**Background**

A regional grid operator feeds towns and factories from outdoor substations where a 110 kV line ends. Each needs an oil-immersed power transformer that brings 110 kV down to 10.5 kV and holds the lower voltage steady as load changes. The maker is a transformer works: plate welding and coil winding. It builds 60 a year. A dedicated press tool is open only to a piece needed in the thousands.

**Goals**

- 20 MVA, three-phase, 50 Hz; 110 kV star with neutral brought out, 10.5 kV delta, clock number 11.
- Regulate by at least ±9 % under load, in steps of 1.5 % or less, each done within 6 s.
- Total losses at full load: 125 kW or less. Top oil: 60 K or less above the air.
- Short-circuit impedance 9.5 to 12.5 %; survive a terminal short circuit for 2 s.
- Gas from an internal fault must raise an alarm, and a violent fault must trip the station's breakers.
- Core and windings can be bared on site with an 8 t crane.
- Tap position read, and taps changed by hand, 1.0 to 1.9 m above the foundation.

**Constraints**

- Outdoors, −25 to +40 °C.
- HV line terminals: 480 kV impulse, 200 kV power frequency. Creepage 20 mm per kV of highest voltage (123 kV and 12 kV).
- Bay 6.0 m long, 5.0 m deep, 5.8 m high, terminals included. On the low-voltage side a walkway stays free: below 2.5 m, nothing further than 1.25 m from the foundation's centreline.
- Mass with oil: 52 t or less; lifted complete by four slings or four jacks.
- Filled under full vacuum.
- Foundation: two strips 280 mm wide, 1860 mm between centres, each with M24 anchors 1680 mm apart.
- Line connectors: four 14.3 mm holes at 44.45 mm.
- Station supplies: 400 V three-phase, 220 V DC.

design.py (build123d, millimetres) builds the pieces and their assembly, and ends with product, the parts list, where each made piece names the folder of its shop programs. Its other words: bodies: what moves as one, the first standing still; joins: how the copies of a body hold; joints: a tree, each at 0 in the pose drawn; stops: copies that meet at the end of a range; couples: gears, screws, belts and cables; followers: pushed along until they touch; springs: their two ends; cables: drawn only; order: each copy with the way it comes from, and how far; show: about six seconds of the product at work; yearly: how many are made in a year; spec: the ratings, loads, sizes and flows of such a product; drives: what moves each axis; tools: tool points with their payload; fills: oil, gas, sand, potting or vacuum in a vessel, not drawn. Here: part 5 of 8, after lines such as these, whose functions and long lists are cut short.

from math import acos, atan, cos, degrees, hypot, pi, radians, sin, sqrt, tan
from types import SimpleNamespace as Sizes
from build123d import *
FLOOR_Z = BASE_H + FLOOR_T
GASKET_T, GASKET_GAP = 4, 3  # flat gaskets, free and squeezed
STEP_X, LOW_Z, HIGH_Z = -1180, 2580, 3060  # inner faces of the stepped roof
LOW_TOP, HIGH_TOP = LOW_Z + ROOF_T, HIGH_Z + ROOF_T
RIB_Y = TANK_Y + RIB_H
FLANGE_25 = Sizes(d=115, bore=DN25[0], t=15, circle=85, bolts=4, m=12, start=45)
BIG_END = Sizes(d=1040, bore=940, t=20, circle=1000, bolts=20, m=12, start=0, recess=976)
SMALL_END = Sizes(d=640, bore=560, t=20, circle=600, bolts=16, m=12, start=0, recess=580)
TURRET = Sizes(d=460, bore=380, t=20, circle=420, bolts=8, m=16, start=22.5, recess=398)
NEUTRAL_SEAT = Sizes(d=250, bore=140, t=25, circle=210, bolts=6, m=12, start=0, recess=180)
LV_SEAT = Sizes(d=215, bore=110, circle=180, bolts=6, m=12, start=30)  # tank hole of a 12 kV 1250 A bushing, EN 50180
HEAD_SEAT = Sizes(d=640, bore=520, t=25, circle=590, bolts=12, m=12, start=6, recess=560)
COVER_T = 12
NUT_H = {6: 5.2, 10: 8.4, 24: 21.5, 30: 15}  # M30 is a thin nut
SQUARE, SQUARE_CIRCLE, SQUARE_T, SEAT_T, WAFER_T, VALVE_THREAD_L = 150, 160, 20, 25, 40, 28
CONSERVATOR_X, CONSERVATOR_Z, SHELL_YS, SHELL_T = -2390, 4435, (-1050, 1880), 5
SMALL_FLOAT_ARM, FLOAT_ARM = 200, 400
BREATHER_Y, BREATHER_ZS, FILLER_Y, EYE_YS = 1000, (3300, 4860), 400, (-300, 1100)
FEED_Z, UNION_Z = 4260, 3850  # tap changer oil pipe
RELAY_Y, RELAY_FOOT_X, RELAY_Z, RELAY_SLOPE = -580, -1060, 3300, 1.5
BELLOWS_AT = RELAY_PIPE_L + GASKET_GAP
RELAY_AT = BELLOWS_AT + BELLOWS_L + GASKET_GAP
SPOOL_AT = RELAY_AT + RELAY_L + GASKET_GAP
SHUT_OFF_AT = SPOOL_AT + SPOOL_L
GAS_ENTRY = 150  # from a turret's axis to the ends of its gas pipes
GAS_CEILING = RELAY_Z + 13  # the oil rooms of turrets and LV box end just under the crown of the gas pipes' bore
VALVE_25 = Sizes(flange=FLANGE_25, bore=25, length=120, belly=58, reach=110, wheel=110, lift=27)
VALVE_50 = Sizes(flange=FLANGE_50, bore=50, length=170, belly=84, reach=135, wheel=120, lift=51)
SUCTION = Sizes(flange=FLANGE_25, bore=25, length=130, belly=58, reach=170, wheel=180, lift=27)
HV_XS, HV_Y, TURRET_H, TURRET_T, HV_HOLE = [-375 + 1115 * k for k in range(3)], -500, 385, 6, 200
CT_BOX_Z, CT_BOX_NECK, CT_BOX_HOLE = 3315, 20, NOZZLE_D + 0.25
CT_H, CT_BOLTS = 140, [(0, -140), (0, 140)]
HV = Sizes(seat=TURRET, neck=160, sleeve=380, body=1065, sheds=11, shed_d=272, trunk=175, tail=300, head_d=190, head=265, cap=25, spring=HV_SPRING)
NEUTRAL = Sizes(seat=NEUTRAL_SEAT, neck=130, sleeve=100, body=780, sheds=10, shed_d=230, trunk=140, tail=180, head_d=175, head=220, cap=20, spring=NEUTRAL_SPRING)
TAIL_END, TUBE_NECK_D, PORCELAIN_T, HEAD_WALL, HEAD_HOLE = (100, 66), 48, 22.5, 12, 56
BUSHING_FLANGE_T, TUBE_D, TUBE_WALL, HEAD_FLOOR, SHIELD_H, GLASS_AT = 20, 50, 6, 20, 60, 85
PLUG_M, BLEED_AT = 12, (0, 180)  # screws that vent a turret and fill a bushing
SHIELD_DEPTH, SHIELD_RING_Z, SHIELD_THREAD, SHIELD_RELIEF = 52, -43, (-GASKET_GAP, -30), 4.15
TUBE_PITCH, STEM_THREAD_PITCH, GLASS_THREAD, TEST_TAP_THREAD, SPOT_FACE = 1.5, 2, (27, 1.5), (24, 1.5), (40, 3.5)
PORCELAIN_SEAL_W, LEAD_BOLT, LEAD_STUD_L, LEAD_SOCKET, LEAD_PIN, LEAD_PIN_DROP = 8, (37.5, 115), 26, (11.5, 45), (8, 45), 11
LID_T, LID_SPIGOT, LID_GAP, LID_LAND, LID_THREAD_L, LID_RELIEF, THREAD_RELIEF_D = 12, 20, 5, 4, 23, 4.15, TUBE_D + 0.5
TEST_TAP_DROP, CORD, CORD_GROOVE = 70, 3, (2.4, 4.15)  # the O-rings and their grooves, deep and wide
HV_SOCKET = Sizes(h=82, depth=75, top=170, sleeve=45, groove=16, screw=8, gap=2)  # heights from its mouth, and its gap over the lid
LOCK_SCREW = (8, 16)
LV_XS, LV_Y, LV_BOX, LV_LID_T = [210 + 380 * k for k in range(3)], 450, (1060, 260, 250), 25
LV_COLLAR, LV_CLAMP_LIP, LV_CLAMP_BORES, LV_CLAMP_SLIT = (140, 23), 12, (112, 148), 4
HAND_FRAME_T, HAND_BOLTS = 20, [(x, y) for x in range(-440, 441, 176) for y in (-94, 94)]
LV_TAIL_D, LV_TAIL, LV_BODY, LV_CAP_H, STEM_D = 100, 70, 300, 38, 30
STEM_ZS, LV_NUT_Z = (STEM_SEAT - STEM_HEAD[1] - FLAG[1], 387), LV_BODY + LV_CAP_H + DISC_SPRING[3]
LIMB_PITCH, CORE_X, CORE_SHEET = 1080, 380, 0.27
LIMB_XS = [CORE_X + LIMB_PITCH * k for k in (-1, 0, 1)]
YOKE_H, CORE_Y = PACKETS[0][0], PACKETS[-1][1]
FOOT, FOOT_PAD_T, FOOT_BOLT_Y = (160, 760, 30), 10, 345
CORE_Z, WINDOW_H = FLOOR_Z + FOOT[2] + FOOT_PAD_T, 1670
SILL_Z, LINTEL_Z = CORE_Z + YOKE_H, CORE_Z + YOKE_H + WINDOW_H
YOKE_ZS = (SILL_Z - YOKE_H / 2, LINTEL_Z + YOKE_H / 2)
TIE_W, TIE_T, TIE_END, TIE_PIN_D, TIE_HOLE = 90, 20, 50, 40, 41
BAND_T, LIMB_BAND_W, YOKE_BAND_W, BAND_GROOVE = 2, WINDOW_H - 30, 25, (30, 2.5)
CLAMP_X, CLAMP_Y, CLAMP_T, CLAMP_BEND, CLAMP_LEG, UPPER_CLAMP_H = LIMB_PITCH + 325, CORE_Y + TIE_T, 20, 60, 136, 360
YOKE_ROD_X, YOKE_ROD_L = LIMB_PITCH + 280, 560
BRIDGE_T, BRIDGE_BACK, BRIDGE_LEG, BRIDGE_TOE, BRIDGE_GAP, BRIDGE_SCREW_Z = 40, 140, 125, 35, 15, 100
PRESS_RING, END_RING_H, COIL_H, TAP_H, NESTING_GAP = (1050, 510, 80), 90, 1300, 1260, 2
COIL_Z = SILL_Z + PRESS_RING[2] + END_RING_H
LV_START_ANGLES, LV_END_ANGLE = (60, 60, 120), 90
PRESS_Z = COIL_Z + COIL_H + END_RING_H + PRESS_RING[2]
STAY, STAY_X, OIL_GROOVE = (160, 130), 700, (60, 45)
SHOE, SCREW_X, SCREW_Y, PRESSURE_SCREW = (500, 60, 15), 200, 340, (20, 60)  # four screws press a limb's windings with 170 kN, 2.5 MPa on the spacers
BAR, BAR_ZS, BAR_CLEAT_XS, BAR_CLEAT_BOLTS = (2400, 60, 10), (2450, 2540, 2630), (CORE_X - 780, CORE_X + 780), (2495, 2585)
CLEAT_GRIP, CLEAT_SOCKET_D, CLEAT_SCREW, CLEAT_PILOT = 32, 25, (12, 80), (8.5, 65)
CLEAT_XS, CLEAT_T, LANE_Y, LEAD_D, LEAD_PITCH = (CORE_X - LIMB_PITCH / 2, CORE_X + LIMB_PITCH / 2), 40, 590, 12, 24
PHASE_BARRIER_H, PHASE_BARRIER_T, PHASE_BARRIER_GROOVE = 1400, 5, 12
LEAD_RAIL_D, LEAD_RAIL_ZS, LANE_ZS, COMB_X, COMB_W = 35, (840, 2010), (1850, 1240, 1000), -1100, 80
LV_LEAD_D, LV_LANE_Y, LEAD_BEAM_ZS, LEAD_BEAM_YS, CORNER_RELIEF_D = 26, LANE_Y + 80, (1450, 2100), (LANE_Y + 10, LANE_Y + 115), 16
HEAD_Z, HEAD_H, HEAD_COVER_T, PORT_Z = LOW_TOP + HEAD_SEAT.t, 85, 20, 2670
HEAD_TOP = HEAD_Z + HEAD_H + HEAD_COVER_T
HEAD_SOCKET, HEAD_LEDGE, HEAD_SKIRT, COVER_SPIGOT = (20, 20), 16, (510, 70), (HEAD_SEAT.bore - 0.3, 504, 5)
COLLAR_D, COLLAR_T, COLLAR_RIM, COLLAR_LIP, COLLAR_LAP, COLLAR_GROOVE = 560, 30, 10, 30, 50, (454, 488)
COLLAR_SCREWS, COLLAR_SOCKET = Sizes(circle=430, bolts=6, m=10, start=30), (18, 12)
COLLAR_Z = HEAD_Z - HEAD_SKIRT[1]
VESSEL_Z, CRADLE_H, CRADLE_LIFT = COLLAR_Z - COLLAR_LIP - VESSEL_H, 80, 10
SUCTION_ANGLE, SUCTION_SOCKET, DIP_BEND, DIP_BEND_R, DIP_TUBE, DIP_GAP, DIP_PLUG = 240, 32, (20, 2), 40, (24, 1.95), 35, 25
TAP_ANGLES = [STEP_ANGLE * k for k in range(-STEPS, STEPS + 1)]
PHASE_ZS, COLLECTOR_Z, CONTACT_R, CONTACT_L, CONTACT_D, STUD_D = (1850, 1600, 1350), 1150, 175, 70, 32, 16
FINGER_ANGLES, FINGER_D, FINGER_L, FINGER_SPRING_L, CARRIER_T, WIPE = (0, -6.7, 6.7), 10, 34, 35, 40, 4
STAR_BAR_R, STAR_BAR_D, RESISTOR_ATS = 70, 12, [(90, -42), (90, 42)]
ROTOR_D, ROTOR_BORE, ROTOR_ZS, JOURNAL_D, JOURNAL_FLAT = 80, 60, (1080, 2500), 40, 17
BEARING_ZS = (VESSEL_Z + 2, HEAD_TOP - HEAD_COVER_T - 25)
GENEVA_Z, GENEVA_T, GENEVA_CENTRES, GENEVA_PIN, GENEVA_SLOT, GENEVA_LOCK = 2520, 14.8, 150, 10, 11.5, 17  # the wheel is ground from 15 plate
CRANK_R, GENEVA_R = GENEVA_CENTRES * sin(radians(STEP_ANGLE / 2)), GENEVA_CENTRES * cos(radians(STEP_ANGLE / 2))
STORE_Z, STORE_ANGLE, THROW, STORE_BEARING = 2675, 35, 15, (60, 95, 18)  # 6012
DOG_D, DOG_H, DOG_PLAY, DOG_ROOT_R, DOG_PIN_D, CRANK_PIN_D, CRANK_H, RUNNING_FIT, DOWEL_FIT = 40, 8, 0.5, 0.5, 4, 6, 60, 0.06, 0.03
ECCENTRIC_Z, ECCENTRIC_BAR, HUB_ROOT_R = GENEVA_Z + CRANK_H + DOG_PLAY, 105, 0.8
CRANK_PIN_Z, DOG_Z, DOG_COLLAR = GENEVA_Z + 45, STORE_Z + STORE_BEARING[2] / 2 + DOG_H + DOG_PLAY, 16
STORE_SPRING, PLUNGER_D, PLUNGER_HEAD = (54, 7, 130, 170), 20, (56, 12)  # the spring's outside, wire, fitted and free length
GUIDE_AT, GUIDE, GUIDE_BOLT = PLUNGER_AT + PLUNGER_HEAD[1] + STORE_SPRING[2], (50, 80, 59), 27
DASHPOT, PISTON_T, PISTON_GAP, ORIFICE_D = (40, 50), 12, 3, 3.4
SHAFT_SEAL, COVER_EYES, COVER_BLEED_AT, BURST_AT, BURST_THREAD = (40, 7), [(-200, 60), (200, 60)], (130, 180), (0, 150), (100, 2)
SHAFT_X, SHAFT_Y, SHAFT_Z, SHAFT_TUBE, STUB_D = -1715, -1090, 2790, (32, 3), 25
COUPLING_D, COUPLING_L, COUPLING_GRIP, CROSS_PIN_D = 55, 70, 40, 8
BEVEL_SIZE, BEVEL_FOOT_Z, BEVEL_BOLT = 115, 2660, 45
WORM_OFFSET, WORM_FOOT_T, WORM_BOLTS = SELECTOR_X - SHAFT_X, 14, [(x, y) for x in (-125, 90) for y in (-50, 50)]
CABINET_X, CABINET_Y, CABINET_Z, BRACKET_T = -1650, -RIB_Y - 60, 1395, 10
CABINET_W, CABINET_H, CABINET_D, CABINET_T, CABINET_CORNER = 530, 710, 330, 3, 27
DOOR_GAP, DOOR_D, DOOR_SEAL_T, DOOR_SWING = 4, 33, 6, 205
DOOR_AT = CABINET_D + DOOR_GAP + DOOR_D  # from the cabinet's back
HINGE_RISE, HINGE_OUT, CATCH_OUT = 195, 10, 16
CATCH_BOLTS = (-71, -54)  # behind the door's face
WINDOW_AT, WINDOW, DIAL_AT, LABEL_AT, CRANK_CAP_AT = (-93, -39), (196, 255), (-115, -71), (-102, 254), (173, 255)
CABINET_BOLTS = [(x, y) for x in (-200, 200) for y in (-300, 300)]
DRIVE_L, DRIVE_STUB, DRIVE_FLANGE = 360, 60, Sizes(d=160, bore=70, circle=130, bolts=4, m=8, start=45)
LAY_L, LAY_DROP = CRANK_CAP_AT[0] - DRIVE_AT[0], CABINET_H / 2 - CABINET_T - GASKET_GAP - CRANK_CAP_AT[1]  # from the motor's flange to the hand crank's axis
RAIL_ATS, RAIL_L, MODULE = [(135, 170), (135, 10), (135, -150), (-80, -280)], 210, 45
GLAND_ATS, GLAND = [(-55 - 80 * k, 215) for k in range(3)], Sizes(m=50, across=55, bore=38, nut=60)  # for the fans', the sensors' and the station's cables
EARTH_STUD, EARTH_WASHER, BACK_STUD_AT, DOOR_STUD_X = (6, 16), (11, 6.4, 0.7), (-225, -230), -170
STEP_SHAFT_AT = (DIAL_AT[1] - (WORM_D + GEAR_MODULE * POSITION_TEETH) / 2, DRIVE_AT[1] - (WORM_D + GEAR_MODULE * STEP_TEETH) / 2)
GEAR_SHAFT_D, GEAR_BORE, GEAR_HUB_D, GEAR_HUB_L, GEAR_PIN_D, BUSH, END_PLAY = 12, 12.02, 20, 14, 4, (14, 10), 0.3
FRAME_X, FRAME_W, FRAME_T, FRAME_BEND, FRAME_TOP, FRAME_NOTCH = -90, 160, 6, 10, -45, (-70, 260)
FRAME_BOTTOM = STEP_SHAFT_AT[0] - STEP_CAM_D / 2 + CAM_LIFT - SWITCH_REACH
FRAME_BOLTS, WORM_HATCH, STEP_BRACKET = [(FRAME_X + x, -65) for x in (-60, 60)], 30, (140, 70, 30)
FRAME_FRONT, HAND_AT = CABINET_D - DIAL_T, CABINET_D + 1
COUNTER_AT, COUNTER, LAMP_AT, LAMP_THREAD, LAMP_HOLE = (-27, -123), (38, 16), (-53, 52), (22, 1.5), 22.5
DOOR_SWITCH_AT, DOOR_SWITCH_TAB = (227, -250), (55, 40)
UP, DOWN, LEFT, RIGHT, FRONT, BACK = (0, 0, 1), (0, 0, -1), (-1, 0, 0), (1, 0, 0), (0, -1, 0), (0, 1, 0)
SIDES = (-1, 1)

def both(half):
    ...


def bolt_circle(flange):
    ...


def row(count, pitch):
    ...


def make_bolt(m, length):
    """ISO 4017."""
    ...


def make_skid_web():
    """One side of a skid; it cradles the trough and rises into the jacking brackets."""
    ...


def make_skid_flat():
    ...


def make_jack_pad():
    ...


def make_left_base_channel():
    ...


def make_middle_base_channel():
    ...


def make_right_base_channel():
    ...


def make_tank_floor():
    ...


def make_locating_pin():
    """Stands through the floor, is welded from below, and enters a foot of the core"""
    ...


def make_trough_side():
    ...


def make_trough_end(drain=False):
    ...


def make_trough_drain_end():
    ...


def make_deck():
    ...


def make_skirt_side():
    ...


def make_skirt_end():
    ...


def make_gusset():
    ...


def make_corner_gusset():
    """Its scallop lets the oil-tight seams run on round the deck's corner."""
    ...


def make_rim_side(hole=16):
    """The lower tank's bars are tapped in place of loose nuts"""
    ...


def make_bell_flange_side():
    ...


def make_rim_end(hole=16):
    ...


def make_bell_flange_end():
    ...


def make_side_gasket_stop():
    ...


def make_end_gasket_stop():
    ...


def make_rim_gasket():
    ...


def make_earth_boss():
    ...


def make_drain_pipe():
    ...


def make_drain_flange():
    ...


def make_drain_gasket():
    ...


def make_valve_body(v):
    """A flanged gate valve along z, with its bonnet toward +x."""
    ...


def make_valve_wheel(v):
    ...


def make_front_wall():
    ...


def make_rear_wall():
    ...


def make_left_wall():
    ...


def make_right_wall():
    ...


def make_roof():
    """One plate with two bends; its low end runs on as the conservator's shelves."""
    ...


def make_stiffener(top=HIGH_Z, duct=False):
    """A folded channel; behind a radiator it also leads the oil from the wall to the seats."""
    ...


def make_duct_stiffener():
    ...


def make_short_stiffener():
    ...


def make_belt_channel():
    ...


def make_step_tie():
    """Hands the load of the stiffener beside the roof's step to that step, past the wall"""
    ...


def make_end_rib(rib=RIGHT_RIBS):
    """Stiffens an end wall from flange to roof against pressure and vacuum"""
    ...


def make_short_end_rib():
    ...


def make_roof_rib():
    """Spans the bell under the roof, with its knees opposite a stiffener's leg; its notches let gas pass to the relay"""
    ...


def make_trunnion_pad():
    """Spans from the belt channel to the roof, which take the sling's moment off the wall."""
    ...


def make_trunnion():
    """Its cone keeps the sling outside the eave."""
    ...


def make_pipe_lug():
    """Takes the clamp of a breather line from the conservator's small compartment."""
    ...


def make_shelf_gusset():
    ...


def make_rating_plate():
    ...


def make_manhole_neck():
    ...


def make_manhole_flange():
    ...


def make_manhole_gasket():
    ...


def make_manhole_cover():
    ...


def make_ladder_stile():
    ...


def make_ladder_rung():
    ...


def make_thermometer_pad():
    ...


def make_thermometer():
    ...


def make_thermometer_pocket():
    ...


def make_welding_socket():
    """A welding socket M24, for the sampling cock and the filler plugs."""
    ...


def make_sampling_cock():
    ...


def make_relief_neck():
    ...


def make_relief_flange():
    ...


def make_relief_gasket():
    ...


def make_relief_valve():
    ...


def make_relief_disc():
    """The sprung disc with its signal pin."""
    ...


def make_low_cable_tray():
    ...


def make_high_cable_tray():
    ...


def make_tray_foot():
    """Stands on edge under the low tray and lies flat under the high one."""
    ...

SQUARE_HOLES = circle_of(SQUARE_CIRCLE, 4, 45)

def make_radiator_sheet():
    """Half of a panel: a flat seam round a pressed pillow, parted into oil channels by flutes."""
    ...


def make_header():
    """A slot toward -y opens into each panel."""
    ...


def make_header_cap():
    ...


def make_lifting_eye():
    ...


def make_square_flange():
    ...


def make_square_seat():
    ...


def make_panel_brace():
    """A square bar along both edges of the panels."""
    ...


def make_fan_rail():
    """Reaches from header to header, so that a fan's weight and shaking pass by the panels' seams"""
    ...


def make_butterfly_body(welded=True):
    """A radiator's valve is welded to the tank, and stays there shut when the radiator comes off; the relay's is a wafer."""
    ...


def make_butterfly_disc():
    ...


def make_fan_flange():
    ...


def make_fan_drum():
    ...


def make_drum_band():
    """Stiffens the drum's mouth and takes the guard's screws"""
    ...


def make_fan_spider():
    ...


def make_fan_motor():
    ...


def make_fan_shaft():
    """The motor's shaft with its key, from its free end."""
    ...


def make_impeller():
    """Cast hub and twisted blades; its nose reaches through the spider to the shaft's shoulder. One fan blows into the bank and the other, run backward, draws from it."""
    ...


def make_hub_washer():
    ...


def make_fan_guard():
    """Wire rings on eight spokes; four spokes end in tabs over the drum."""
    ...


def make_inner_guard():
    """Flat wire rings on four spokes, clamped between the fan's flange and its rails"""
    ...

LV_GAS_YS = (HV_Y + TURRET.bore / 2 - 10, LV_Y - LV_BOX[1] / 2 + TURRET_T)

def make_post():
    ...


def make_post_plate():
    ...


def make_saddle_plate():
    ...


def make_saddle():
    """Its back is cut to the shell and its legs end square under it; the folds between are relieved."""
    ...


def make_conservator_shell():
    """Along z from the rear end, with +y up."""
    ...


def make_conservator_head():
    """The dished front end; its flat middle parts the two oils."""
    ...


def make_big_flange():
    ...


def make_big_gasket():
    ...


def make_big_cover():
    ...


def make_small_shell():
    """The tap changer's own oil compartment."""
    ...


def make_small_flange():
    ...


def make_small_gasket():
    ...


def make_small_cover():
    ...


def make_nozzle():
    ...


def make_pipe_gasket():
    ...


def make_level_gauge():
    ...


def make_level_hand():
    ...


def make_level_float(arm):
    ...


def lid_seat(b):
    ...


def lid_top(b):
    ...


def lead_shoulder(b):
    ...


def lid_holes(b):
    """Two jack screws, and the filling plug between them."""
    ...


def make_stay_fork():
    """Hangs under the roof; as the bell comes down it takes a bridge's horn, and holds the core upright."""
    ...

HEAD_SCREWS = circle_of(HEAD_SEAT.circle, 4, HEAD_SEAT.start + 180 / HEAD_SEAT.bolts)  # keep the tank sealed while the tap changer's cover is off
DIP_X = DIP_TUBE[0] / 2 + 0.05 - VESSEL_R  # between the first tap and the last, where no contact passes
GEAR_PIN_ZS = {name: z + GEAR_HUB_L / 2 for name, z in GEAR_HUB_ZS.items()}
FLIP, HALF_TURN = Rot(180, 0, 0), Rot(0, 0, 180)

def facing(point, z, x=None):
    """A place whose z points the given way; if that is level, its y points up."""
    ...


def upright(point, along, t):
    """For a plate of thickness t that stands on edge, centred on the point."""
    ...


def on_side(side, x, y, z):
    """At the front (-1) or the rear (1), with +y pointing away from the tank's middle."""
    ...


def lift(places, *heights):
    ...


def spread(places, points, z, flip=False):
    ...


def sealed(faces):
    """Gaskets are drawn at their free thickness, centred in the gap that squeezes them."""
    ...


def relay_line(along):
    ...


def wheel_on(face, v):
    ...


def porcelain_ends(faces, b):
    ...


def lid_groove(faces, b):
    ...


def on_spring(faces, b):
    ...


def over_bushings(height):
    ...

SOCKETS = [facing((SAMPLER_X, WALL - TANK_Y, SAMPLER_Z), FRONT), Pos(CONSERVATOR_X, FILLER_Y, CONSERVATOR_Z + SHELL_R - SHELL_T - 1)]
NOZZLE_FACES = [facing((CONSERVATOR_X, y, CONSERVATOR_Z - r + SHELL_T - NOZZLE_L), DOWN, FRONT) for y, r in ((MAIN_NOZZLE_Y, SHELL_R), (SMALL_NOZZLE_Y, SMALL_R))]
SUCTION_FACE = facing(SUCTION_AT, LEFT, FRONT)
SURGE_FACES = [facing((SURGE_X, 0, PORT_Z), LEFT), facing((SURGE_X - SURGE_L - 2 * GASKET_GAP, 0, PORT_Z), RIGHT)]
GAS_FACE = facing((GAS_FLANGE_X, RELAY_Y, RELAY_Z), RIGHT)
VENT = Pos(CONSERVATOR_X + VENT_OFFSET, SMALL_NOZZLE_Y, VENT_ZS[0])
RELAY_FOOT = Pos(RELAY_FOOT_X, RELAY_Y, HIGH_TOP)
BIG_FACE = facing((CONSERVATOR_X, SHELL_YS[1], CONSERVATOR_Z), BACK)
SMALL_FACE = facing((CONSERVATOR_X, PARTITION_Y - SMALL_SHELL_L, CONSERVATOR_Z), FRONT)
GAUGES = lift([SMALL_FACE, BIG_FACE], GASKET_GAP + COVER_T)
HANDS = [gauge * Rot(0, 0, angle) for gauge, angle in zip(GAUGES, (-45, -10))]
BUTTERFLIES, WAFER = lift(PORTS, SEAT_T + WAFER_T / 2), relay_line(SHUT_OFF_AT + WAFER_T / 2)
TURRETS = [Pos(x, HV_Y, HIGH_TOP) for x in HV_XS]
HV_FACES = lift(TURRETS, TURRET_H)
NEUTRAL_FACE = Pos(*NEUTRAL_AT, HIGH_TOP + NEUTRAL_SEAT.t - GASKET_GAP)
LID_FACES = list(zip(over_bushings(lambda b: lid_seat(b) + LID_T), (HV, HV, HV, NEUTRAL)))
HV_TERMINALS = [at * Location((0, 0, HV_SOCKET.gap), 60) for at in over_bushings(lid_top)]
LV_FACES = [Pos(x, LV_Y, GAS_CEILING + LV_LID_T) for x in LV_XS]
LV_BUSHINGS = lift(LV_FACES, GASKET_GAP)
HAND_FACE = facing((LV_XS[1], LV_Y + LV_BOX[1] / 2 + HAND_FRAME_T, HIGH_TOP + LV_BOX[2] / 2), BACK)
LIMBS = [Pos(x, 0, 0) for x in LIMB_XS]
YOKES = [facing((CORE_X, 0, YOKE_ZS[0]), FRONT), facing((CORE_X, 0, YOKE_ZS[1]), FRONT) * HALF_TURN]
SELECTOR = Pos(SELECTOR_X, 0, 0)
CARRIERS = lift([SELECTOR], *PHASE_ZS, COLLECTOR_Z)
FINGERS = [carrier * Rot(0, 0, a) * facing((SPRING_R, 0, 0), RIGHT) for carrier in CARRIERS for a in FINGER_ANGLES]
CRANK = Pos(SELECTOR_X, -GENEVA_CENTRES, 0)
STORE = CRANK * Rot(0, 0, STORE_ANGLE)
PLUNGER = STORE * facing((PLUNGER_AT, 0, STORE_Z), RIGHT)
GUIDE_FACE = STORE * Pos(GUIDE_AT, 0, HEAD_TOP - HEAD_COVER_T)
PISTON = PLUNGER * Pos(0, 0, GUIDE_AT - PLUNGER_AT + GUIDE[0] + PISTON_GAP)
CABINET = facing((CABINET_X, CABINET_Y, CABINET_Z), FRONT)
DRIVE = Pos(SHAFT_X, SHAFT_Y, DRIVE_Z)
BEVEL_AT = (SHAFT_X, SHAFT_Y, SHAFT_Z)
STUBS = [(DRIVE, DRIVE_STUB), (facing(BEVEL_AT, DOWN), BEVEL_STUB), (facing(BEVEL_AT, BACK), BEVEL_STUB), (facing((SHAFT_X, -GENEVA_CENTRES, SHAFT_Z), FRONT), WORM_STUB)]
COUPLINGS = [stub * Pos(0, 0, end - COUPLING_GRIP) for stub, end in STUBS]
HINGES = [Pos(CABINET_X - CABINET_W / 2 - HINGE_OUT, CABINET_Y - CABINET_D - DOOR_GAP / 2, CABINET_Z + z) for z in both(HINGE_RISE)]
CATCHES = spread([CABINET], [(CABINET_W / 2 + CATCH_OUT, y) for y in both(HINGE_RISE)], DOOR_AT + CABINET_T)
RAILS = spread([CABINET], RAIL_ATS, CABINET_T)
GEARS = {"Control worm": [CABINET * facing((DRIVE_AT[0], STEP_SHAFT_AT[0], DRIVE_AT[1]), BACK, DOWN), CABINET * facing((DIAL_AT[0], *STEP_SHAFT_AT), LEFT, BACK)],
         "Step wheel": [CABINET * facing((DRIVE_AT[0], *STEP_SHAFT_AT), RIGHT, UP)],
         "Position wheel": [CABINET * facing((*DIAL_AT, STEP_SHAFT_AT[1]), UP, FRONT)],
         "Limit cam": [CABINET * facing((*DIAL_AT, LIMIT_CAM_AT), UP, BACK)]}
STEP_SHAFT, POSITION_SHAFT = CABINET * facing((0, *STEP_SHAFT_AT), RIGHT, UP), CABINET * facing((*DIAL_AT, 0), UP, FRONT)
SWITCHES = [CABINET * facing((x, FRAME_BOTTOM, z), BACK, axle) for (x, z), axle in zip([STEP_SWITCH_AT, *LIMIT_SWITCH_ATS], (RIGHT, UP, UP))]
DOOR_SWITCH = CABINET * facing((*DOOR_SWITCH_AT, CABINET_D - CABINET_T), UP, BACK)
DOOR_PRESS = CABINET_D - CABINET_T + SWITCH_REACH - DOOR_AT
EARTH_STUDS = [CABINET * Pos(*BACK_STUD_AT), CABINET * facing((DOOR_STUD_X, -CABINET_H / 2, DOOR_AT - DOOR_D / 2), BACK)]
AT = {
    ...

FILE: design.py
    "Small gasket": sealed([SMALL_FACE]),
    "Small cover": lift([SMALL_FACE], GASKET_GAP),
    "Cover bolt": spread([SMALL_FACE], bolt_circle(SMALL_END), GASKET_GAP + COVER_T) + spread([BIG_FACE], bolt_circle(BIG_END), GASKET_GAP + COVER_T),
    "Small gauge": GAUGES[:1],
    "Small hand": HANDS[:1],
    "Small float": lift(HANDS[:1], -60),
    "Level gauge": GAUGES[1:],
    "Level hand": HANDS[1:],
    "Level float": lift(HANDS[1:], -60),
    "Nozzle": [face * FLIP for face in NOZZLE_FACES],
    "Conservator valve": lift(NOZZLE_FACES, GASKET_GAP),
    "Conservator wheel": [wheel_on(face, VALVE_25) for face in NOZZLE_FACES],
    "Pipe gasket": sealed([*NOZZLE_FACES, SUCTION_FACE, GAS_FACE, *SURGE_FACES]),
    "Pipe bolt": spread([*NOZZLE_FACES, SUCTION_FACE, GAS_FACE], bolt_circle(FLANGE_25), GASKET_GAP + FLANGE_25.t) + spread(SURGE_FACES, bolt_circle(FLANGE_25), -FLANGE_25.t, flip=True),
    "Tapped pipe flange": lift([SUCTION_FACE, GAS_FACE], -FLANGE_25.t),
    "Pipe flange": [VENT] + lift([GAS_FACE], GASKET_GAP) + lift(SURGE_FACES, -FLANGE_25.t),
    "Vent pipe": [VENT],
    "Breather pipe": [Pos(CONSERVATOR_X, BREATHER_Y, BREATHER_ZS[0])],
    "Breather": [Pos(CONSERVATOR_X, BREATHER_Y, BREATHER_ZS[0])],
    "Filler plug": lift(SOCKETS[1:], 30),
    "Riser pipe": [RELAY_FOOT],
    "Wafer valve": [WAFER],
    "Wafer disc": [WAFER],
    "Wafer bolt": spread([relay_line(SHUT_OFF_AT)], SQUARE_HOLES, -SQUARE_T, flip=True),
    "Spool pipe": [relay_line(SPOOL_AT)],
    "Gas relay": [relay_line(RELAY_AT)],
    "Bellows": [relay_line(RELAY_AT - GASKET_GAP) * FLIP],
    "Relay pipe": [RELAY_FOOT],
    "Square gasket": sealed(lift([RELAY_FOOT], SEAT_T) + [relay_line(a - GASKET_GAP) for a in (SPOOL_AT, RELAY_AT, BELLOWS_AT)]),
    "Relay bolt": spread([relay_line(SPOOL_AT), *(relay_line(a - GASKET_GAP) * FLIP for a in (RELAY_AT, BELLOWS_AT)), *lift([RELAY_FOOT], SEAT_T + GASKET_GAP)], SQUARE_HOLES, SQUARE_T),
    "Gas branch": [GAS_FACE * FLIP],
    "Gas pipe": lift([GAS_FACE], GASKET_GAP),
    "Gas link": [facing((x + GAS_ENTRY, RELAY_Y, RELAY_Z), RIGHT) for x in HV_XS[:2]],
    "LV gas pipe": [facing((HV_XS[1], LV_GAS_YS[0], RELAY_Z), BACK)],
    "Surge stub": [SURGE_FACES[0] * FLIP],
    "Surge relay": lift(SURGE_FACES[:1], GASKET_GAP),
    "Feed pipe": [Pos(SURGE_FACES[1].position)],
    "Pipe union": [Pos(CONSERVATOR_X, 0, UNION_Z)],
    "Inner pipe": [Pos(CONSERVATOR_X, 0, UNION_Z)],
    # bushings
    "Turret": TURRETS[:1],
    "Middle turret": TURRETS[1:2],
    "End turret": TURRETS[2:],
    "Turret flange": lift(HV_FACES, GASKET_GAP - TURRET.t),
    "Turret gasket": sealed(HV_FACES),
    "Current transformer": TURRETS,
    "Transformer bolt": spread(TURRETS, CT_BOLTS, CT_H),
    "Terminal box": [facing((x, HV_Y - TURRET.bore / 2, CT_BOX_Z), FRONT) for x in HV_XS],
    "Turret bolt": spread(HV_FACES, bolt_circle(TURRET), GASKET_GAP + BUSHING_FLANGE_T),
    "HV flange": lift(HV_FACES, GASKET_GAP),
    "Turret filler": lift(TURRETS, GAS_CEILING - HIGH_TOP),
    "HV porcelain": lift(HV_FACES, GASKET_GAP + HV.neck),
    "HV tail": lift(HV_FACES, GASKET_GAP - HV.sleeve),
    "HV tube": lift(HV_FACES, GASKET_GAP),
    "HV condenser": lift(HV_FACES, GASKET_GAP),
    "HV head": lift(HV_FACES, GASKET_GAP + HV.neck + HV.body),
    "HV lid": lift(HV_FACES, GASKET_GAP + lid_seat(HV)),
    "Neutral seat": lift([NEUTRAL_FACE], GASKET_GAP - NEUTRAL_SEAT.t),
    "Neutral gasket": sealed([NEUTRAL_FACE]),
    "Neutral bolt": spread([NEUTRAL_FACE], bolt_circle(NEUTRAL_SEAT), GASKET_GAP + BUSHING_FLANGE_T),
    "Neutral flange": lift([NEUTRAL_FACE], GASKET_GAP),
    "Neutral porcelain": lift([NEUTRAL_FACE], GASKET_GAP + NEUTRAL.neck),
    "Neutral tail": lift([NEUTRAL_FACE], GASKET_GAP - NEUTRAL.sleeve),
    "Neutral tube": lift([NEUTRAL_FACE], GASKET_GAP),
    "Neutral condenser": lift([NEUTRAL_FACE], GASKET_GAP),
    "Neutral head": lift([NEUTRAL_FACE * HALF_TURN], GASKET_GAP + NEUTRAL.neck + NEUTRAL.body),
    "Neutral lid": lift([NEUTRAL_FACE], GASKET_GAP + lid_seat(NEUTRAL)),
    "Corona shield": over_bushings(lambda b: -b.sleeve - b.tail),
    "HV seal": porcelain_ends(HV_FACES, HV),
    "Neutral seal": porcelain_ends([NEUTRAL_FACE], NEUTRAL),
    "Tail seal": sealed(over_bushings(lambda b: -b.sleeve - b.tail - GASKET_GAP)),
    "HV lid ring": lid_groove(HV_FACES, HV),
    "Neutral lid ring": lid_groove([NEUTRAL_FACE], NEUTRAL),
    "Tube ring": lift(over_bushings(lid_top), CORD / 2 - LID_LAND - CORD_GROOVE[1], HV_SOCKET.gap + HV_SOCKET.groove + CORD / 2),
    "Shield ring": over_bushings(lambda b: SHIELD_RING_Z + (CORD - CORD_GROOVE[1]) / 2 - b.sleeve - b.tail),
    "Test tap": [face * facing((0, 5 + SPOT_FACE[1] - b.trunk / 2, GASKET_GAP + b.neck - TEST_TAP_DROP), FRONT) for face, b in zip([*HV_FACES, NEUTRAL_FACE], (HV, HV, HV, NEUTRAL))],
    "Bushing plug": [face * Pos(lid_holes(b)[2]) for face, b in LID_FACES],

    "Bleed screw": spread(HV_FACES, [BLEED_AT], GASKET_GAP + BUSHING_FLANGE_T) + spread([SELECTOR], [COVER_BLEED_AT], HEAD_TOP),
    "HV spring": lift(HV_FACES, GASKET_GAP + HV.neck + HV.body + HEAD_FLOOR),
    "Neutral spring": lift([NEUTRAL_FACE], GASKET_GAP + NEUTRAL.neck + NEUTRAL.body + HEAD_FLOOR),
    "HV pressure plate": on_spring(HV_FACES, HV),
    "Neutral pressure plate": on_spring([NEUTRAL_FACE], NEUTRAL),
    "Jack screw": [face * Pos(at) for face, b in LID_FACES for at in lid_holes(b)[:2]],
    "Sight glass": [face * facing((0, SPOT_FACE[1] - b.head_d / 2, GASKET_GAP + b.neck + b.body + GLASS_AT), FRONT)
                    for face, b in zip([*HV_FACES, NEUTRAL_FACE * HALF_TURN], (HV, HV, HV, NEUTRAL))],
    "Lead bolt": lift(over_bushings(lead_shoulder), LEAD_STUD_L),
    "Lead pin": [at * facing((-LEAD_PIN[1] / 2, 0, -LEAD_PIN_DROP), RIGHT) for at in over_bushings(lead_shoulder)],
    "HV terminal": HV_TERMINALS,
    "Lock screw": [at * facing((-TUBE_NECK_D / 2 - LOCK_SCREW[1], 0, HV_SOCKET.screw), LEFT) for at in HV_TERMINALS],
    "LV box": [Pos(LV_XS[1], LV_Y, HIGH_Z)],
    "LV lid": lift(LV_FACES[1:2], -LV_LID_T),
    "LV gasket": sealed(LV_FACES),
    "LV flange": [at * turn for at in LV_BUSHINGS for turn in (Location(), HALF_TURN)],
    "LV porcelain": LV_BUSHINGS,
    "LV stem": LV_BUSHINGS,
    "LV seal": sealed(lift(LV_BUSHINGS, LV_BODY)),
    "LV cap": lift(LV_BUSHINGS, LV_BODY),
    "LV disc spring": lift(LV_BUSHINGS, LV_BODY + LV_CAP_H),
    "LV lock nut": lift(LV_BUSHINGS, LV_NUT_Z),
    "LV terminal": lift(LV_BUSHINGS, LV_NUT_Z + NUT_H[STEM_D]),
    "LV bolt": spread(LV_BUSHINGS, bolt_circle(LV_SEAT), LV_COLLAR[1] + LV_CLAMP_LIP),
    "Hand hole frame": lift([HAND_FACE], -HAND_FRAME_T),
    "Hand hole gasket": sealed(lift([HAND_FACE], -GASKET_GAP)),
    "Hand hole cover": [HAND_FACE],
    "Hand hole bolt": spread([HAND_FACE], HAND_BOLTS, COVER_T),
    # core and windings
    "Core foot": lift(LIMBS, FLOOR_Z),
    "Foot pad": lift(LIMBS, FLOOR_Z + FOOT[2]),
    "Yoke": YOKES,
    "Outer limb": [facing((x, 0, YOKE_ZS[0]), way) for x, way in zip(LIMB_XS[::2], (FRONT, BACK))],
    "Middle limb": YOKES[:1],
    "Tie plate": [facing((x, s * CORE_Y, sum(YOKE_ZS) / 2), (0, s, 0)) for x in LIMB_XS for s in SIDES],
    "Limb band": lift(LIMBS, SILL_Z + (WINDOW_H - LIMB_BAND_W) / 2),
    "Yoke band": [facing((x - YOKE_BAND_W / 2, 0, z), RIGHT, UP) for z in YOKE_ZS for x in CLEAT_XS],
    "Yoke insulation": [yoke * Rot(0, turn, 0) * Pos(0, 0, -CORE_Y - TIE_T / 2) for yoke in YOKES for turn in (180, 0)],
    "Lower clamp": [on_side(s, CORE_X, CLAMP_Y, FLOOR_Z + FOOT[2]) for s in SIDES],
    "Upper clamp": [on_side(s, CORE_X, CLAMP_Y, LINTEL_Z) for s in SIDES],
    "Tie pin": [facing((x, s * (CLAMP_Y + CLAMP_T), z), (0, s, 0)) for z in YOKE_ZS for s in SIDES for x in LIMB_XS],
    "Foot bolt": spread(LIMBS, [(0, y) for y in both(FOOT_BOLT_Y)], FLOOR_Z + FOOT[2] + CLAMP_T),
    "Yoke rod": [facing((CORE_X + x, -CLAMP_Y - CLAMP_T, z), FRONT) for z in YOKE_ZS for x in both(YOKE_ROD_X)],
    "Yoke nut": [facing((CORE_X + x, CLAMP_Y + CLAMP_T, z), BACK) for z in YOKE_ZS for x in both(YOKE_ROD_X)],
    "Yoke bridge": [upright((x, 0, LINTEL_Z), BACK, 0) for x in LIMB_XS],
    "Bridge screw": [facing((x, s * (CLAMP_Y + CLAMP_T + PRESSURE_SCREW[1]), LINTEL_Z + BRIDGE_SCREW_Z), (0, s, 0)) for x in LIMB_XS for s in SIDES],
    "Yoke stay": [Pos(CORE_X + x, 0, LINTEL_Z + YOKE_H) for x in both(STAY_X)],
    "Press ring": lift(LIMBS, SILL_Z, PRESS_Z - PRESS_RING[2]),
    "End ring": [limb * end for limb, start in zip(LIMBS, LV_START_ANGLES)
                 for end in (Location((0, 0, COIL_Z - END_RING_H), start), Location((0, 0, COIL_Z + COIL_H + END_RING_H), LV_END_ANGLE) * FLIP)],
    "Winding former": lift(LIMBS, COIL_Z),
    "LV winding": lift(LIMBS, COIL_Z),
    "Barrier cylinder": lift(LIMBS, COIL_Z),
    "HV winding": lift(LIMBS, COIL_Z),
    "Tap cylinder": lift(LIMBS, COIL_Z),
    "Tap winding": lift(LIMBS, COIL_Z + (COIL_H - TAP_H) / 2),
    "Pressure shoe": spread(LIMBS, [(0, y) for y in both(SCREW_Y)], PRESS_Z),
    "Pressure screw": spread(LIMBS, [(x, y) for y in both(SCREW_Y) for x in both(SCREW_X)], PRESS_Z + SHOE[2] + PRESSURE_SCREW[1]),
    "Lead cleat": [upright((x, 0, SILL_Z), (0, s, 0), 0) for s in SIDES for x in CLEAT_XS],
    "Phase barrier": [upright((x, 0, SILL_Z + WINDOW_H / 2), BACK, PHASE_BARRIER_T) for x in CLEAT_XS],
    "Lead rail": [facing((COMB_X - CLEAT_T, y, z), RIGHT) for y in both(LANE_Y) for z in LEAD_RAIL_ZS],
    "Lead comb": [upright((COMB_X, 0, SILL_Z), (0, s, 0), 0) for s in SIDES],
    "Lead beam": [Pos(0, 0, z) for z in LEAD_BEAM_ZS],
    "Bar cleat": [upright((x, CLAMP_Y + CLAMP_T, BAR_ZS[1]), BACK, 0) for x in BAR_CLEAT_XS],
    "Cleat screw": [facing((x, y, z), way) for z, way in ((SILL_Z - CLAMP_T, DOWN), (LINTEL_Z + CLAMP_T, UP)) for x in CLEAT_XS for y in both(SCREW_Y)],
    "Cleat bolt": [facing((x, CLAMP_Y + CLAMP_T + CLEAT_GRIP, z), BACK) for x in BAR_CLEAT_XS for z in BAR_CLEAT_BOLTS],
    "Delta bar": [facing((CORE_X, LV_Y + BAR[2] / 2, z), FRONT) for z in BAR_ZS],
    # tap changer
    "Selector seat": lift([SELECTOR], LOW_TOP),
    "Selector gasket": sealed(lift([SELECTOR], HEAD_Z - GASKET_GAP, HEAD_Z + HEAD_H - GASKET_GAP)),
    "Selector head": lift([SELECTOR], HEAD_Z),
    "Head screw": spread([SELECTOR], HEAD_SCREWS, HEAD_Z + HEAD_H - HEAD_SOCKET[1]),
    "Selector cover": lift([SELECTOR], HEAD_TOP - HEAD_COVER_T),
    "Selector bolt": spread([SELECTOR], bolt_circle(HEAD_SEAT), HEAD_TOP),
    "Shaft seal": lift([CRANK], HEAD_TOP - SHAFT_SEAL[1]),
    "Eye bolt": spread([SELECTOR], COVER_EYES, HEAD_TOP),
    "Bursting disc": spread([SELECTOR], [BURST_AT], HEAD_TOP),
    "Suction pipe": lift([SELECTOR], PORT_Z),
    "Suction valve": lift([SUCTION_FACE], GASKET_GAP),
    "Suction wheel": [wheel_on(SUCTION_FACE, SUCTION)],
    "Cradle arm": [upright((CORE_X - CLAMP_X, y, COLLAR_Z - COLLAR_T - CRADLE_LIFT), LEFT, CLAMP_T) for y in both(CLAMP_Y + CLAMP_T / 2)],
    "Vessel collar": lift([SELECTOR], COLLAR_Z),
    "Collar gasket": sealed(lift([SELECTOR], COLLAR_Z - GASKET_GAP)),
    "Collar screw": spread([SELECTOR], bolt_circle(COLLAR_SCREWS), HEAD_Z + HEAD_LEDGE - COLLAR_SOCKET[1]),
    "Dip bend": lift([SELECTOR], PORT_Z),
    "Dip tube": [SELECTOR * Pos(DIP_X, 0, VESSEL_Z + DIP_GAP)],
    "Selector vessel": lift([SELECTOR], VESSEL_Z),
    "Vessel bottom": lift([SELECTOR], VESSEL_Z),
    "Fixed contact": [SELECTOR * Rot(0, 0, a) * facing((CONTACT_R, 0, z), RIGHT) for z in PHASE_ZS for a in TAP_ANGLES],
    "Collector ring": lift([SELECTOR], COLLECTOR_Z),
    "Neutral stud": [SELECTOR * facing((CONTACT_R, 0, COLLECTOR_Z), RIGHT)],
    "Bearing outer": lift([SELECTOR], *BEARING_ZS),
    "Bearing inner": lift([SELECTOR], *BEARING_ZS),
    "Rotor tube": lift([SELECTOR], ROTOR_ZS[0]),
    "Lower journal": [SELECTOR * Pos(0, 0, ROTOR_ZS[0]) * FLIP],
    "Upper journal": lift([SELECTOR], ROTOR_ZS[1]),
    "Contact carrier": CARRIERS,
    "Contact spring": FINGERS,
    "Moving contact": lift(FINGERS, FINGER_SPRING_L),
    "Transition resistor": spread(CARRIERS[:3], RESISTOR_ATS, CARRIER_T / 2),
    "Star bar": [SELECTOR * Pos(STAR_BAR_R, 0, COLLECTOR_Z - CARRIER_T / 2)],
    "Geneva wheel": lift([SELECTOR], GENEVA_Z),
    "Geneva crank": lift([CRANK], GENEVA_Z),
    "Geneva pin": [CRANK * Pos(0, -CRANK_R, GENEVA_Z + 1)],
    "Crank pin": [CRANK * facing((-15, STUB_D / 2, CRANK_PIN_Z), RIGHT)],
    "Eccentric": lift([CRANK], ECCENTRIC_Z),
    "Eccentric bearing": [STORE * Pos(-THROW, 0, STORE_Z - STORE_BEARING[2] / 2)],
    "Drive dog": lift([CRANK], DOG_Z),
    "Dog pin": [CRANK * facing((-DOG_D / 2, 0, DOG_Z + DOG_COLLAR / 2), RIGHT)],
    "Plunger": [PLUNGER],
    "Store spring": lift([PLUNGER], PLUNGER_HEAD[1]),
    "Plunger guide": [GUIDE_FACE],
    "Dashpot piston": [PISTON],
    "Piston screw": lift([PISTON], PISTON_T),
    "Guide bolt": spread([GUIDE_FACE], [(GUIDE[0] / 2, y) for y in both(GUIDE_BOLT)], -GUIDE[2], flip=True),
    "Worm case": lift([CRANK], HEAD_TOP),
    "Worm output": lift([CRANK], SHAFT_Z),
    "Worm input": [STUBS[3][0]],
    "Bevel bracket": [facing((SHAFT_X, SHAFT_Y, LOW_TOP), BACK)],
    "Bevel case": [Pos(BEVEL_AT)],
    "Bevel input": [STUBS[1][0]],
    "Bevel output": [STUBS[2][0]],
    "Gear box bolt": spread([CRANK], WORM_BOLTS, HEAD_TOP + WORM_FOOT_T) + [Pos(SHAFT_X + x, SHAFT_Y + y, BEVEL_FOOT_Z + 12) for x in both(BEVEL_BOLT) for y in both(BEVEL_BOLT)],
    "Coupling": COUPLINGS,
    "Coupling pin": [at * facing((-COUPLING_D / 2, 0, COUPLING_GRIP / 2), RIGHT) for at in COUPLINGS],
    "Upright shaft": lift(COUPLINGS[:1], COUPLING_GRIP + 5),
    "Cross shaft": lift(COUPLINGS[2:3], COUPLING_GRIP + 5),
    # drive cabinet
    "Cabinet bracket": [facing((CABINET_X, -RIB_Y, CABINET_Z + z), RIGHT, UP) for z in both(CABINET_BOLTS[-1][1])],
    "Cabinet back": [CABINET],
    "Frame pad": [CABINET * Pos(FRAME_X, FRAME_BOLTS[0][1])],
    "Cabinet shell": lift([CABINET], CABINET_T),
    "Cabinet bolt": spread([CABINET], CABINET_BOLTS, CABINET_T),
    "Door seal": lift([CABINET], CABINET_D),
    "Door rim": lift([CABINET], CABINET_D + DOOR_GAP),
    "Door": lift([CABINET], DOOR_AT),
    "Window frame": spread([CABINET], [WINDOW_AT], DOOR_AT + CABINET_T),
    "Window pane": spread([CABINET], [WINDOW_AT], DOOR_AT - 4),
    "Door plate": spread([CABINET], [LABEL_AT], DOOR_AT + CABINET_T),
    "Crank cap": spread([CABINET], [CRANK_CAP_AT], DOOR_AT + CABINET_T),
    "Hinge pin half": HINGES,
    "Hinge eye half": HINGES,
    "Catch base": CATCHES,
    "Catch lever": CATCHES,
    "Catch bolt": [catch * facing((-CATCH_OUT - CABINET_T, 0, z), LEFT) for catch in CATCHES for z in CATCH_BOLTS],
    "Drive motor": [DRIVE],
    "Drive motor shaft": [DRIVE],
    "Lay shaft": [DRIVE * facing((0, 0, -LAY_DROP), RIGHT)],
    "Hand shaft": [DRIVE * facing((LAY_L, 0, -LAY_DROP), FRONT)],
    "Drive gasket": sealed([DRIVE]),
    "Drive motor bolt": spread([DRIVE], bolt_circle(DRIVE_FLANGE), GASKET_GAP + CABINET_T),
    "Control frame": [CABINET],
    "Step bracket": [CABINET * Pos(FRAME_X, FRAME_BOTTOM + FRAME_T + STEP_BRACKET[1], STEP_SHAFT_AT[1]) * HALF_TURN],
    "Gear bush": lift([STEP_SHAFT], FRAME_X - STEP_BRACKET[0] / 2, FRAME_X + STEP_BRACKET[0] / 2 - FRAME_T) + lift([POSITION_SHAFT], CABINET_T, FRAME_FRONT - FRAME_T),
    "Control worm": GEARS["Control worm"],
    "Step shaft": [STEP_SHAFT],
    "Step wheel": GEARS["Step wheel"],
    "Position shaft": [POSITION_SHAFT],
    "Position wheel": GEARS["Position wheel"],
    "Limit cam": GEARS["Limit cam"],
    "Gear pin": [hub * facing((-GEAR_HUB_D / 2, 0, z), RIGHT) for name, z in GEAR_PIN_ZS.items() for hub in GEARS[name]],
    "Switch body": [*SWITCHES, DOOR_SWITCH],
    "Switch roller": SWITCHES + lift([DOOR_SWITCH], -DOOR_PRESS),
    "Switch nut": [switch * Pos(0, 0, t) for switch, t in zip([*SWITCHES, DOOR_SWITCH], (2 * FRAME_T, FRAME_T, FRAME_T, CABINET_T))],
    "Door switch tab": spread([CABINET], [DOOR_SWITCH_AT], CABINET_D - CABINET_T),
    "Dial": spread([CABINET], [DIAL_AT], FRAME_FRONT),
    "Pilot lamp": spread([CABINET], [LAMP_AT], CABINET_D),
    "Lamp nut": spread([CABINET], [LAMP_AT], FRAME_FRONT, flip=True),
    "Indicator hand": spread([CABINET], [DIAL_AT], HAND_AT),
    "Step counter": spread([CABINET], [COUNTER_AT], CABINET_D),
    "Indicator bolt": spread([CABINET], FRAME_BOLTS, CABINET_T + FRAME_T),
    "DIN rail": RAILS,
    "Motor breaker": spread(RAILS[:1], [(x, 0) for x in row(4, MODULE)[1:]], 7.5),
    "Isolator": spread(RAILS[:1], [(row(4, MODULE)[0], 0)], 7.5),
    "Contactor": spread(RAILS[1:2], [(x, 0) for x in row(4, MODULE)], 7.5),
    "Terminal strip": lift(RAILS[2:3], 7.5),
    "Cabinet heater": spread(RAILS[3:], [((MODULE - RAIL_L) / 2, 0)], 7.5),
    "Control supply": lift(RAILS[3:], 7.5),
    "Tap switch": spread(RAILS[3:], [((RAIL_L - MODULE) / 2, 0)], 7.5),
    "Cable gland": spread([CABINET], GLAND_ATS, 0, flip=True),
    "Gland nut": spread([CABINET], GLAND_ATS, CABINET_T),
    "Earth stud": EARTH_STUDS,
    "Toothed washer": lift(EARTH_STUDS, CABINET_T),
    "Earth nut": lift(EARTH_STUDS, CABINET_T + EARTH_WASHER[2]),
}


def placed(name, piece):
    return [place * piece for place in AT[name]]


if __name__ == "__main__":
    assembly = Compound(children=[
        *placed("Skid web", make_skid_web()),  # Skid web
        *placed("Skid flat", make_skid_flat()),  # Skid flat
        *placed("Jack pad", make_jack_pad()),  # Jack pad
        *placed("Left base channel", make_left_base_channel()),  # Left base channel
        *placed("Middle base channel", make_middle_base_channel()),  # Middle base channel
        *placed("Right base channel", make_right_base_channel()),  # Right base channel
        *placed("Tank floor", make_tank_floor()),  # Tank floor
        *placed("Locating pin", make_locating_pin()),  # Locating pin
        *placed("Trough side", make_trough_side()),  # Trough side
        *placed("Trough end", make_trough_end()),  # Trough end
        *placed("Trough drain end", make_trough_drain_end()),  # Trough drain end
        *placed("Deck", make_deck()),  # Deck
        *placed("Skirt side", make_skirt_side()),  # Skirt side
        *placed("Skirt end", make_skirt_end()),  # Skirt end
        *placed("Gusset", make_gusset()),  # Gusset
        *placed("Corner gusset", make_corner_gusset()),  # Corner gusset
        *placed("Rim side", make_rim_side()),  # Rim side
        *placed("Rim end", make_rim_end()),  # Rim end
        *placed("Side gasket stop", make_side_gasket_stop()),  # Side gasket stop
        *placed("End gasket stop", make_end_gasket_stop()),  # End gasket stop
        *placed("Rim gasket", make_rim_gasket()),  # Rim gasket
        *placed("Earth boss", make_earth_boss()),  # Earth boss
        *placed("Earth bolt", make_bolt(12, 20)),  # Earth bolt
        *placed("Drain pipe", make_drain_pipe()),  # Drain pipe
        *placed("Drain flange", make_drain_flange()),  # Drain flange
        *placed("Drain gasket", make_drain_gasket()),  # Drain gasket
        *placed("Drain valve", make_valve_body(VALVE_50)),  # Drain valve
        *placed("Drain wheel", make_valve_wheel(VALVE_50)),  # Drain wheel
        *placed("Drain bolt", make_bolt(12, 30)),  # Drain bolt
        *placed("Bell flange side", make_bell_flange_side()),  # Bell flange side
        *placed("Bell flange end", make_bell_flange_end()),  # Bell flange end
        *placed("Rim bolt", make_bolt(16, 70)),  # Rim bolt
        *placed("Front wall", make_front_wall()),  # Front wall
        *placed("Rear wall", make_rear_wall()),  # Rear wall
        *placed("Left wall", make_left_wall()),  # Left wall
        *placed("Right wall", make_right_wall()),  # Right wall
        *placed("Roof", make_roof()),  # Roof
        *placed("Short stiffener", make_short_stiffener()),  # Short stiffener
        *placed("Stiffener", make_stiffener()),  # Stiffener
        *placed("Duct stiffener", make_duct_stiffener()),  # Duct stiffener
        *placed("Belt channel", make_belt_channel()),  # Belt channel
        *placed("Step tie", make_step_tie()),  # Step tie
        *placed("End rib", make_end_rib()),  # End rib
        *placed("Short end rib", make_short_end_rib()),  # Short end rib
        *placed("Roof rib", make_roof_rib()),  # Roof rib
        *placed("Stay fork", make_stay_fork()),  # Stay fork
        *placed("Trunnion pad", make_trunnion_pad()),  # Trunnion pad
        *placed("Trunnion", make_trunnion()),  # Trunnion
        *placed("Pipe lug", make_pipe_lug()),  # Pipe lug
        *placed("Shelf gusset", make_shelf_gusset()),  # Shelf gusset
        *placed("Rating plate", make_rating_plate()),  # Rating plate
        *placed("Manhole neck", make_manhole_neck()),  # Manhole neck
        *placed("Manhole flange", make_manhole_flange()),  # Manhole flange
        *placed("Manhole gasket", make_manhole_gasket()),  # Manhole gasket
        *placed("Manhole cover", make_manhole_cover()),  # Manhole cover
        *placed("Manhole bolt", make_bolt(16, 35)),  # Manhole bolt
        *placed("Ladder stile", make_ladder_stile()),  # Ladder stile
        *placed("Ladder rung", make_ladder_rung()),  # Ladder rung
        *placed("Thermometer pad", make_thermometer_pad()),  # Thermometer pad
        *placed("Thermometer", make_thermometer()),  # Thermometer
        *placed("Thermometer bolt", make_bolt(8, 20)),  # Thermometer bolt
        *placed("Thermometer pocket", make_thermometer_pocket()),  # Thermometer pocket
        *placed("Welding socket", make_welding_socket()),  # Welding socket
        *placed("Sampling cock", make_sampling_cock()),  # Sampling cock
        *placed("Relief neck", make_relief_neck()),  # Relief neck
        *placed("Relief flange", make_relief_flange()),  # Relief flange
        *placed("Relief gasket", make_relief_gasket()),  # Relief gasket
        *placed("Relief valve", make_relief_valve()),  # Relief valve
        *placed("Relief disc", make_relief_disc()),  # Relief disc
        *placed("Relief bolt", make_bolt(12, 35)),  # Relief bolt
        *placed("Low cable tray", make_low_cable_tray()),  # Low cable tray
        *placed("High cable tray", make_high_cable_tray()),  # High cable tray
        *placed("Tray foot", make_tray_foot()),  # Tray foot
        *placed("Radiator sheet", make_radiator_sheet()),  # Radiator sheet
        *placed("Header", make_header()),  # Header
        *placed("Header cap", make_header_cap()),  # Header cap
        *placed("Header plug", make_bolt(12, 12)),  # Header plug
        *placed("Lifting eye", make_lifting_eye()),  # Lifting eye
        *placed("Panel brace", make_panel_brace()),  # Panel brace
        *placed("Square flange", make_square_flange()),  # Square flange
        *placed("Square seat", make_square_seat()),  # Square seat
        *placed("Butterfly valve", make_butterfly_body()),  # Butterfly valve
        *placed("Butterfly disc", make_butterfly_disc()),  # Butterfly disc
        *placed("Butterfly bolt", make_bolt(16, 40)),  # Butterfly bolt
        *placed("Fan rail", make_fan_rail()),  # Fan rail
        *placed("Fan flange", make_fan_flange()),  # Fan flange
        *placed("Fan drum", make_fan_drum()),  # Fan drum
        *placed("Drum band", make_drum_band()),  # Drum band
        *placed("Fan spider", make_fan_spider()),  # Fan spider
        *placed("Fan motor", make_fan_motor()),  # Fan motor
        *placed("Fan motor shaft", make_fan_shaft()),  # Fan motor shaft
        *placed("Fan motor bolt", make_bolt(8, 20)),  # Fan motor bolt
        *placed("Impeller", make_impeller()),  # Impeller
        *placed("Hub washer", make_hub_washer()),  # Hub washer
        *placed("Hub bolt", make_bolt(10, 25)),  # Hub bolt
        *placed("Fan guard", make_fan_guard()),  # Fan guard
        *placed("Guard bolt", make_bolt(6, 12)),  # Guard bolt
        *placed("Inner guard", make_inner_guard()),  # Inner guard
        *placed("Fan bolt", make_bolt(10, 25)),  # Fan bolt
        *placed("Post", make_post()),  # Post
        *placed("Post plate", make_post_plate()),  # Post plate
        *placed("Saddle plate", make_saddle_plate()),  # Saddle plate
        *placed("Saddle", make_saddle()),  # Saddle
        *placed("Post bolt", make_bolt(20, 35)),  # Post bolt
        *placed("Conservator shell", make_conservator_shell()),  # Conservator shell
        *placed("Conservator head", make_conservator_head()),  # Conservator head
        *placed("Big flange", make_big_flange()),  # Big flange
        *placed("Big gasket", make_big_gasket()),  # Big gasket
        *placed("Big cover", make_big_cover()),  # Big cover
        *placed("Small shell", make_small_shell()),  # Small shell
        *placed("Small flange", make_small_flange()),  # Small flange
        *placed("Small gasket", make_small_gasket()),  # Small gasket
        *placed("Small cover", make_small_cover()),  # Small cover
        *placed("Cover bolt", make_bolt(12, 35)),  # Cover bolt
        *placed("Small gauge", make_level_gauge()),  # Small gauge
        *placed("Small hand", make_level_hand()),  # Small hand
        *placed("Small float", make_level_float(SMALL_FLOAT_ARM)),  # Small float
        *placed("Level gauge", make_level_gauge()),  # Level gauge
        *placed("Level hand", make_level_hand()),  # Level hand
        *placed("Level float", make_level_float(FLOAT_ARM)),  # Level float
        *placed("Nozzle", make_nozzle()),  # Nozzle
        *placed("Conservator valve", make_valve_body(VALVE_25)),  # Conservator valve
        *placed("Conservator wheel", make_valve_wheel(VALVE_25)),  # Conservator wheel
        *placed("Pipe gasket", make_pipe_gasket()),  # Pipe gasket
        *placed("Pipe bolt", make_bolt(12, 30)),  # Pipe bolt
